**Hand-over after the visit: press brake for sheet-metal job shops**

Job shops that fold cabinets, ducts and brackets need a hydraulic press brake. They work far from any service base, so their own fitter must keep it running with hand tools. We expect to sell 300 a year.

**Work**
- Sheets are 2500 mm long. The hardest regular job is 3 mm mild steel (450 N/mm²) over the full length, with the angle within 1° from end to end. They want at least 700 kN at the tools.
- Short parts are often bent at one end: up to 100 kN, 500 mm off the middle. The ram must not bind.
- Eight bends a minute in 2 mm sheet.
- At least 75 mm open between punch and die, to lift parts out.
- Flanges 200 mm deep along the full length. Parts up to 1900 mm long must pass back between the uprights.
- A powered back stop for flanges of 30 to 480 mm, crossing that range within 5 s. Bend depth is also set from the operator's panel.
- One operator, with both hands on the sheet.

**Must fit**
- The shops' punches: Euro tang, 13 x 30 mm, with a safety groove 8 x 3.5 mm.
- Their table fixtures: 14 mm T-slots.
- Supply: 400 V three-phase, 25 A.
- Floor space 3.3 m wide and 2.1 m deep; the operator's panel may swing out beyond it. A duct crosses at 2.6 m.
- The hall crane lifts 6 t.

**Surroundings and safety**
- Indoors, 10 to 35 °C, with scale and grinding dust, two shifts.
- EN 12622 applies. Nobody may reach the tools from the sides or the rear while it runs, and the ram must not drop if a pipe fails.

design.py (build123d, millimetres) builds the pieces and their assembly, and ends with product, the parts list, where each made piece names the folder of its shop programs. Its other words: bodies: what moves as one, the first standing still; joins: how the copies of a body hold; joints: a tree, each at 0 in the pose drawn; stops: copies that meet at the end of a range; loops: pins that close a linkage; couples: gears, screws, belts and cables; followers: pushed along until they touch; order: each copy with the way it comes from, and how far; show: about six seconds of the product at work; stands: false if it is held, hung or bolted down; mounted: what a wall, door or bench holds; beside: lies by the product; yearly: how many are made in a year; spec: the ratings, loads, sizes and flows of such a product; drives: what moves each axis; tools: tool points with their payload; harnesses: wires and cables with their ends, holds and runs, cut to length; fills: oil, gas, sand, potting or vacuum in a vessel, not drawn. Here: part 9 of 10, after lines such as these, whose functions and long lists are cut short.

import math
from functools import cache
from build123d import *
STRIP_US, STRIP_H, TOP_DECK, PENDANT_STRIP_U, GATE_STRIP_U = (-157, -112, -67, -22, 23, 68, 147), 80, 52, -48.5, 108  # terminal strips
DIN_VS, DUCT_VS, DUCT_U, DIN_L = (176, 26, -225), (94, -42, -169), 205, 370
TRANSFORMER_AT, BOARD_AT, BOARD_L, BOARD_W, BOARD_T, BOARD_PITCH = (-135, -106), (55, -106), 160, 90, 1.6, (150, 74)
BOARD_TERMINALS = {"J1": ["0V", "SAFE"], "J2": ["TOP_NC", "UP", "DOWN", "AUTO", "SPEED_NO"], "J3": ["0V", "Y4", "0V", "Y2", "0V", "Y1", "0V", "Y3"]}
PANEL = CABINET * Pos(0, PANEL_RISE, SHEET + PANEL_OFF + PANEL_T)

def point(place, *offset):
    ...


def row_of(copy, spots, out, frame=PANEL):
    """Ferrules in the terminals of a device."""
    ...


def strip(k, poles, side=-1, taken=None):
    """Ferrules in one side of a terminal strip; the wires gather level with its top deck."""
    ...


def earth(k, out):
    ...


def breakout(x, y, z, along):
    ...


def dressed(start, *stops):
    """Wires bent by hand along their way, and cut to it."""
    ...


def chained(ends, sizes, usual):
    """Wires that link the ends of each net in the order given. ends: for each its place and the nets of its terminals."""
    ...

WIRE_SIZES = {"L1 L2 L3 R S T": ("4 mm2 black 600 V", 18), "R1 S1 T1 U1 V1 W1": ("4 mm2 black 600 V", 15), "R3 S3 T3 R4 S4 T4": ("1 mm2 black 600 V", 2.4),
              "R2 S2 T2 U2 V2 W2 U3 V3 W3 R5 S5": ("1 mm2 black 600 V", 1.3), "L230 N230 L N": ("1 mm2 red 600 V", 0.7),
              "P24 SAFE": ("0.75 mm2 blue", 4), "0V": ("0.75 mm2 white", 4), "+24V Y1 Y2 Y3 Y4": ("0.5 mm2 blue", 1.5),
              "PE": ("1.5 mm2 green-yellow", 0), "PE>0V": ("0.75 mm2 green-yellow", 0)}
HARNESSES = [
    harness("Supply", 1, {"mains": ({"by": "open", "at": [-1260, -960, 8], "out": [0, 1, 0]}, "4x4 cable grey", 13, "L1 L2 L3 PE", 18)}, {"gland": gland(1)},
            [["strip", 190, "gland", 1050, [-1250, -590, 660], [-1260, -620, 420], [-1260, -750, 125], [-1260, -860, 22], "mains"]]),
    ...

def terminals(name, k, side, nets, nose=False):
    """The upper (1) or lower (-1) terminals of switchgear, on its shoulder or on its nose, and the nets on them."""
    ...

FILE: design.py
def inner_side(k, mains):
    """The poles of a strip that carry mains and its earth, or the others. Poles of one net are bridged on the strip."""
    poles, side = [core[0] for cable in HARNESSES[k - 1]["cables"] for core in cable["cores"]], -1 if k == 8 else 1
    taken = [n for n, net in enumerate(poles) if (net in (*MAINS_NETS, "PE")) == mains and net not in (*poles[:n], "STOP13", "STOP23")]
    return strip(k, len(poles), side, taken), [poles[n] for n in taken]


def panel_wires(ends, earthed):
    """Live wires go from device to device. earthed: the net, the strip and the device of each wire that has an earth pole of its own."""
    def pin(end, net):
        return f"{end}.{ends[end][1].index(net.removeprefix('PE>')) + 1}"

    live = [wire for wire in chained(ends, WIRE_SIZES, ("0.5 mm2 blue", 0.3)) if wire[0] != "PE"]
    return live + [[net, pin(start, "PE"), pin(end, net), *WIRE_SIZES.get(net, WIRE_SIZES["PE"])] for net, start, end in earthed]


def loom(name, trunk, level, ends, earthed):
    """Wires in the ducts: a trunk in one side duct, an arm along each cross duct, and a branch that rises from the arm to each end."""
    arms, links, runs = {}, {}, []

    def link(*stops):
        for a, b in zip(stops, stops[1:]):
            links.setdefault(a, []).append(b)
            links.setdefault(b, []).append(a)

    for end, (words, _) in ends.items():
        u, v, z = BOARD_WAYS[words["ref"]] if "ref" in words else point(PANEL.inverse() * Pos(*words["at"]))
        way = words["out"][2] if "out" in words else -1
        duct = min((duct for duct in (TOP_RUN, *DUCT_VS) if (duct - v) * way > 0), key=lambda duct: abs(duct - v))
        arms.setdefault(duct, []).append([(u, v + way * max(abs(duct - v), FAN), max(z, TOP_DECK)), *[(u, v - 25, TOP_DECK), (u, v, z)] * ("ref" in words), end])
    link(*[(trunk, duct, level) for duct in sorted(arms)])
    for duct, branches in arms.items():
        root = (trunk, duct, level)
        for branch in sorted(branches, key=lambda branch: abs(branch[0][0] - trunk)):
            if abs(branch[0][0] - root[0]) > 20:
                link(root, root := (branch[0][0], duct, level))
            link(root, *branch)
    forks = {stop: f"fork{n}" for n, stop in enumerate((stop for stop in links if len(links[stop]) > 2), 1)}
    for fork in forks:
        for way in ([fork, stop] for stop in links[fork]):
            while len(links[way[-1]]) == 2:
                way += [stop for stop in links[way[-1]] if stop != way[-2]]
            if way[-1] in ends or way[-1] > fork:
                runs.append(dressed(forks[fork], *(point(PANEL, *stop) for stop in way[1:-1]), forks.get(way[-1], way[-1])))
    return {"name": name, "after": "Isolator handle-1", "ends": {end: words for end, (words, _) in ends.items()}, "runs": runs, "wires": panel_wires(ends, earthed),
            "holds": {fork: breakout(*point(PANEL, *stop), "z" if stop[0] == trunk else "y") for stop, fork in forks.items()}}


MAINS_NETS = [net for names, (size, _) in WIRE_SIZES.items() if "600 V" in size for net in names.split()]
TOP_RUN, FAN, BOARD_WAYS = 258, 28, {"J1": (178, -84, 20), "J2": (-52, -106, 20), "J3": (156, -116, 20)}  # the arm over the top rail; room for wires to fan out; where wires turn in to the board
HARNESSES += [
    loom("Mains", -DUCT_U, 13, {
        "X1": inner_side(1, True),
        "Q0 in": (row_of("Isolator-1", [(-200, 66, z) for z in (72, 86, 100)], (0, -1, 0)), ["L1", "L2", "L3"]),
        "Q0 out": (row_of("Isolator-1", [(-200, 130, z) for z in (72, 86, 100)], (0, 1, 0)), ["R", "S", "T"]),
        "Q1 in": terminals("Motor breaker", 1, 1, "R S T"), "Q1 out": terminals("Motor breaker", 1, -1, "R1 S1 T1"),
        "K1 in": terminals("Contactor", 1, 1, "R1 S1 T1"), "K1 out": terminals("Contactor", 1, -1, "U1 V1 W1"), "X6": inner_side(6, True),
        "Q2 in": terminals("Drive breaker", 1, 1, "R S T"), "Q2 out": terminals("Drive breaker", 1, -1, "R3 S3 T3"),
        "K4 in": terminals("Contactor", 4, 1, "R3 S3 T3"), "K4 out": terminals("Contactor", 4, -1, "R4 S4 T4"),
        "U1 power": terminals("Gauge inverter", 1, 1, "R4 S4 T4 U3 V3 W3 PE"), "X7": inner_side(7, True),
        "Q3 in": terminals("Control breaker", 1, 1, "R S"), "Q3 out": terminals("Control breaker", 1, -1, "R5 S5"),
        "T1": (row_of("Transformer-1", [(TRANSFORMER_AT[0] + u, TRANSFORMER_AT[1] + 10, 92) for u in range(-25, 26, 10)], (0, 1, 0)), ["R5", "S5", "L230", "N230", "N230", "PE"]),
        "Q4 in": terminals("Control breaker", 2, -1, "L230 N230"), "Q4 out": terminals("Control breaker", 2, 1, "L N"), "G1 in": terminals("Power supply", 1, 1, "L N PE"),
        "Q5 in": terminals("Depth breaker", 1, 1, "R4 S4 T4"), "Q5 out": terminals("Depth breaker", 1, -1, "R2 S2 T2"),
        "K3 in": terminals("Contactor", 3, 1, "R2 S2 T2"), "K2 in": terminals("Contactor", 2, 1, "R2 S2 T2"),
        "K3 out": terminals("Contactor", 3, -1, "W2 V2 U2"), "K2 out": terminals("Contactor", 2, -1, "U2 V2 W2"), "X4": inner_side(4, True),
    }, earthed=[("PE", "X7", "U1 power"), ("PE", "X6", "G1 in"), ("PE", "X1", "T1"), ("PE>N230", "X4", "T1")]),
    loom("Control", DUCT_U, 29, {
        "G1 out": terminals("Power supply", 1, -1, "P24 0V 0V", nose=True),
        "K5": terminals("Safety relay", 1, -1, "P24 0V STOP10 STOP14 STOP20 STOP24 BEAM RESET SAFE", nose=True),
        "F1 in": terminals("Control fuse", 1, -1, "P24 SAFE"), "F1 out": terminals("Control fuse", 1, 1, "+24V READY"),
        **{ref: ({"board": "Relay board-1", "ref": ref}, nets) for ref, nets in BOARD_TERMINALS.items()},
        **{f"X{k}": inner_side(k, False) for k in (5, 2, 3, 4, 9, 7, 8)}, "X6": (strip(6, 32, 1, taken=[7]), ["PE"]),
        "U1 control": terminals("Gauge inverter", 1, -1, "X_FWD X_REV X_SLOW 0V", nose=True), "K4 coil": terminals("Contactor", 4, 1, "READY 0V", nose=True),
        "K3 coil": terminals("Contactor", 3, 1, "Y_UP K2_COIL K3_COIL 0V", nose=True), "K2 coil": terminals("Contactor", 2, 1, "Y_DOWN K3_COIL K2_COIL 0V", nose=True),
        "K1 coil": terminals("Contactor", 1, 1, "PUMP_HOLD PUMP_ON 0V", nose=True),
    }, earthed=[("PE>0V", "X6", "G1 out")]),
    # The earth poles of all strips stand on the lowest rail; one wire bonds it to the cabinet and goes on to the door, another to the frame.
    {"name": "Earth", "after": "Cabinet hinge screw-4", "ends": {"rail": strip(7, 32, taken=[31]), "wall": earth(1, "z"), "door": earth(2, "-z")}, "holds": {},
     "runs": [["rail", 145, "wall"], ["wall", 215, [-1230, -1035, 1030], "door"]], "wires": [["PE", "rail.1", "wall.1", "4 mm2 green-yellow flex"], ["PE", "wall.1", "door.1", "4 mm2 green-yellow flex"]]},
    {"name": "Frame earth", "after": "Isolator handle-1", "ends": {"rail": strip(1, 32, taken=[31]), "frame": {**earth(4, "z"), "on": "Frame earth stud-1"}}, "holds": {},
     "runs": [["rail", 100, "frame"]], "wires": [["PE", "rail.1", "frame.1", "4 mm2 green-yellow flex"]]},
]

product = {
    "name": "Torsion bar hydraulic press brake 80 t x 2500",
    "yearly": 300,
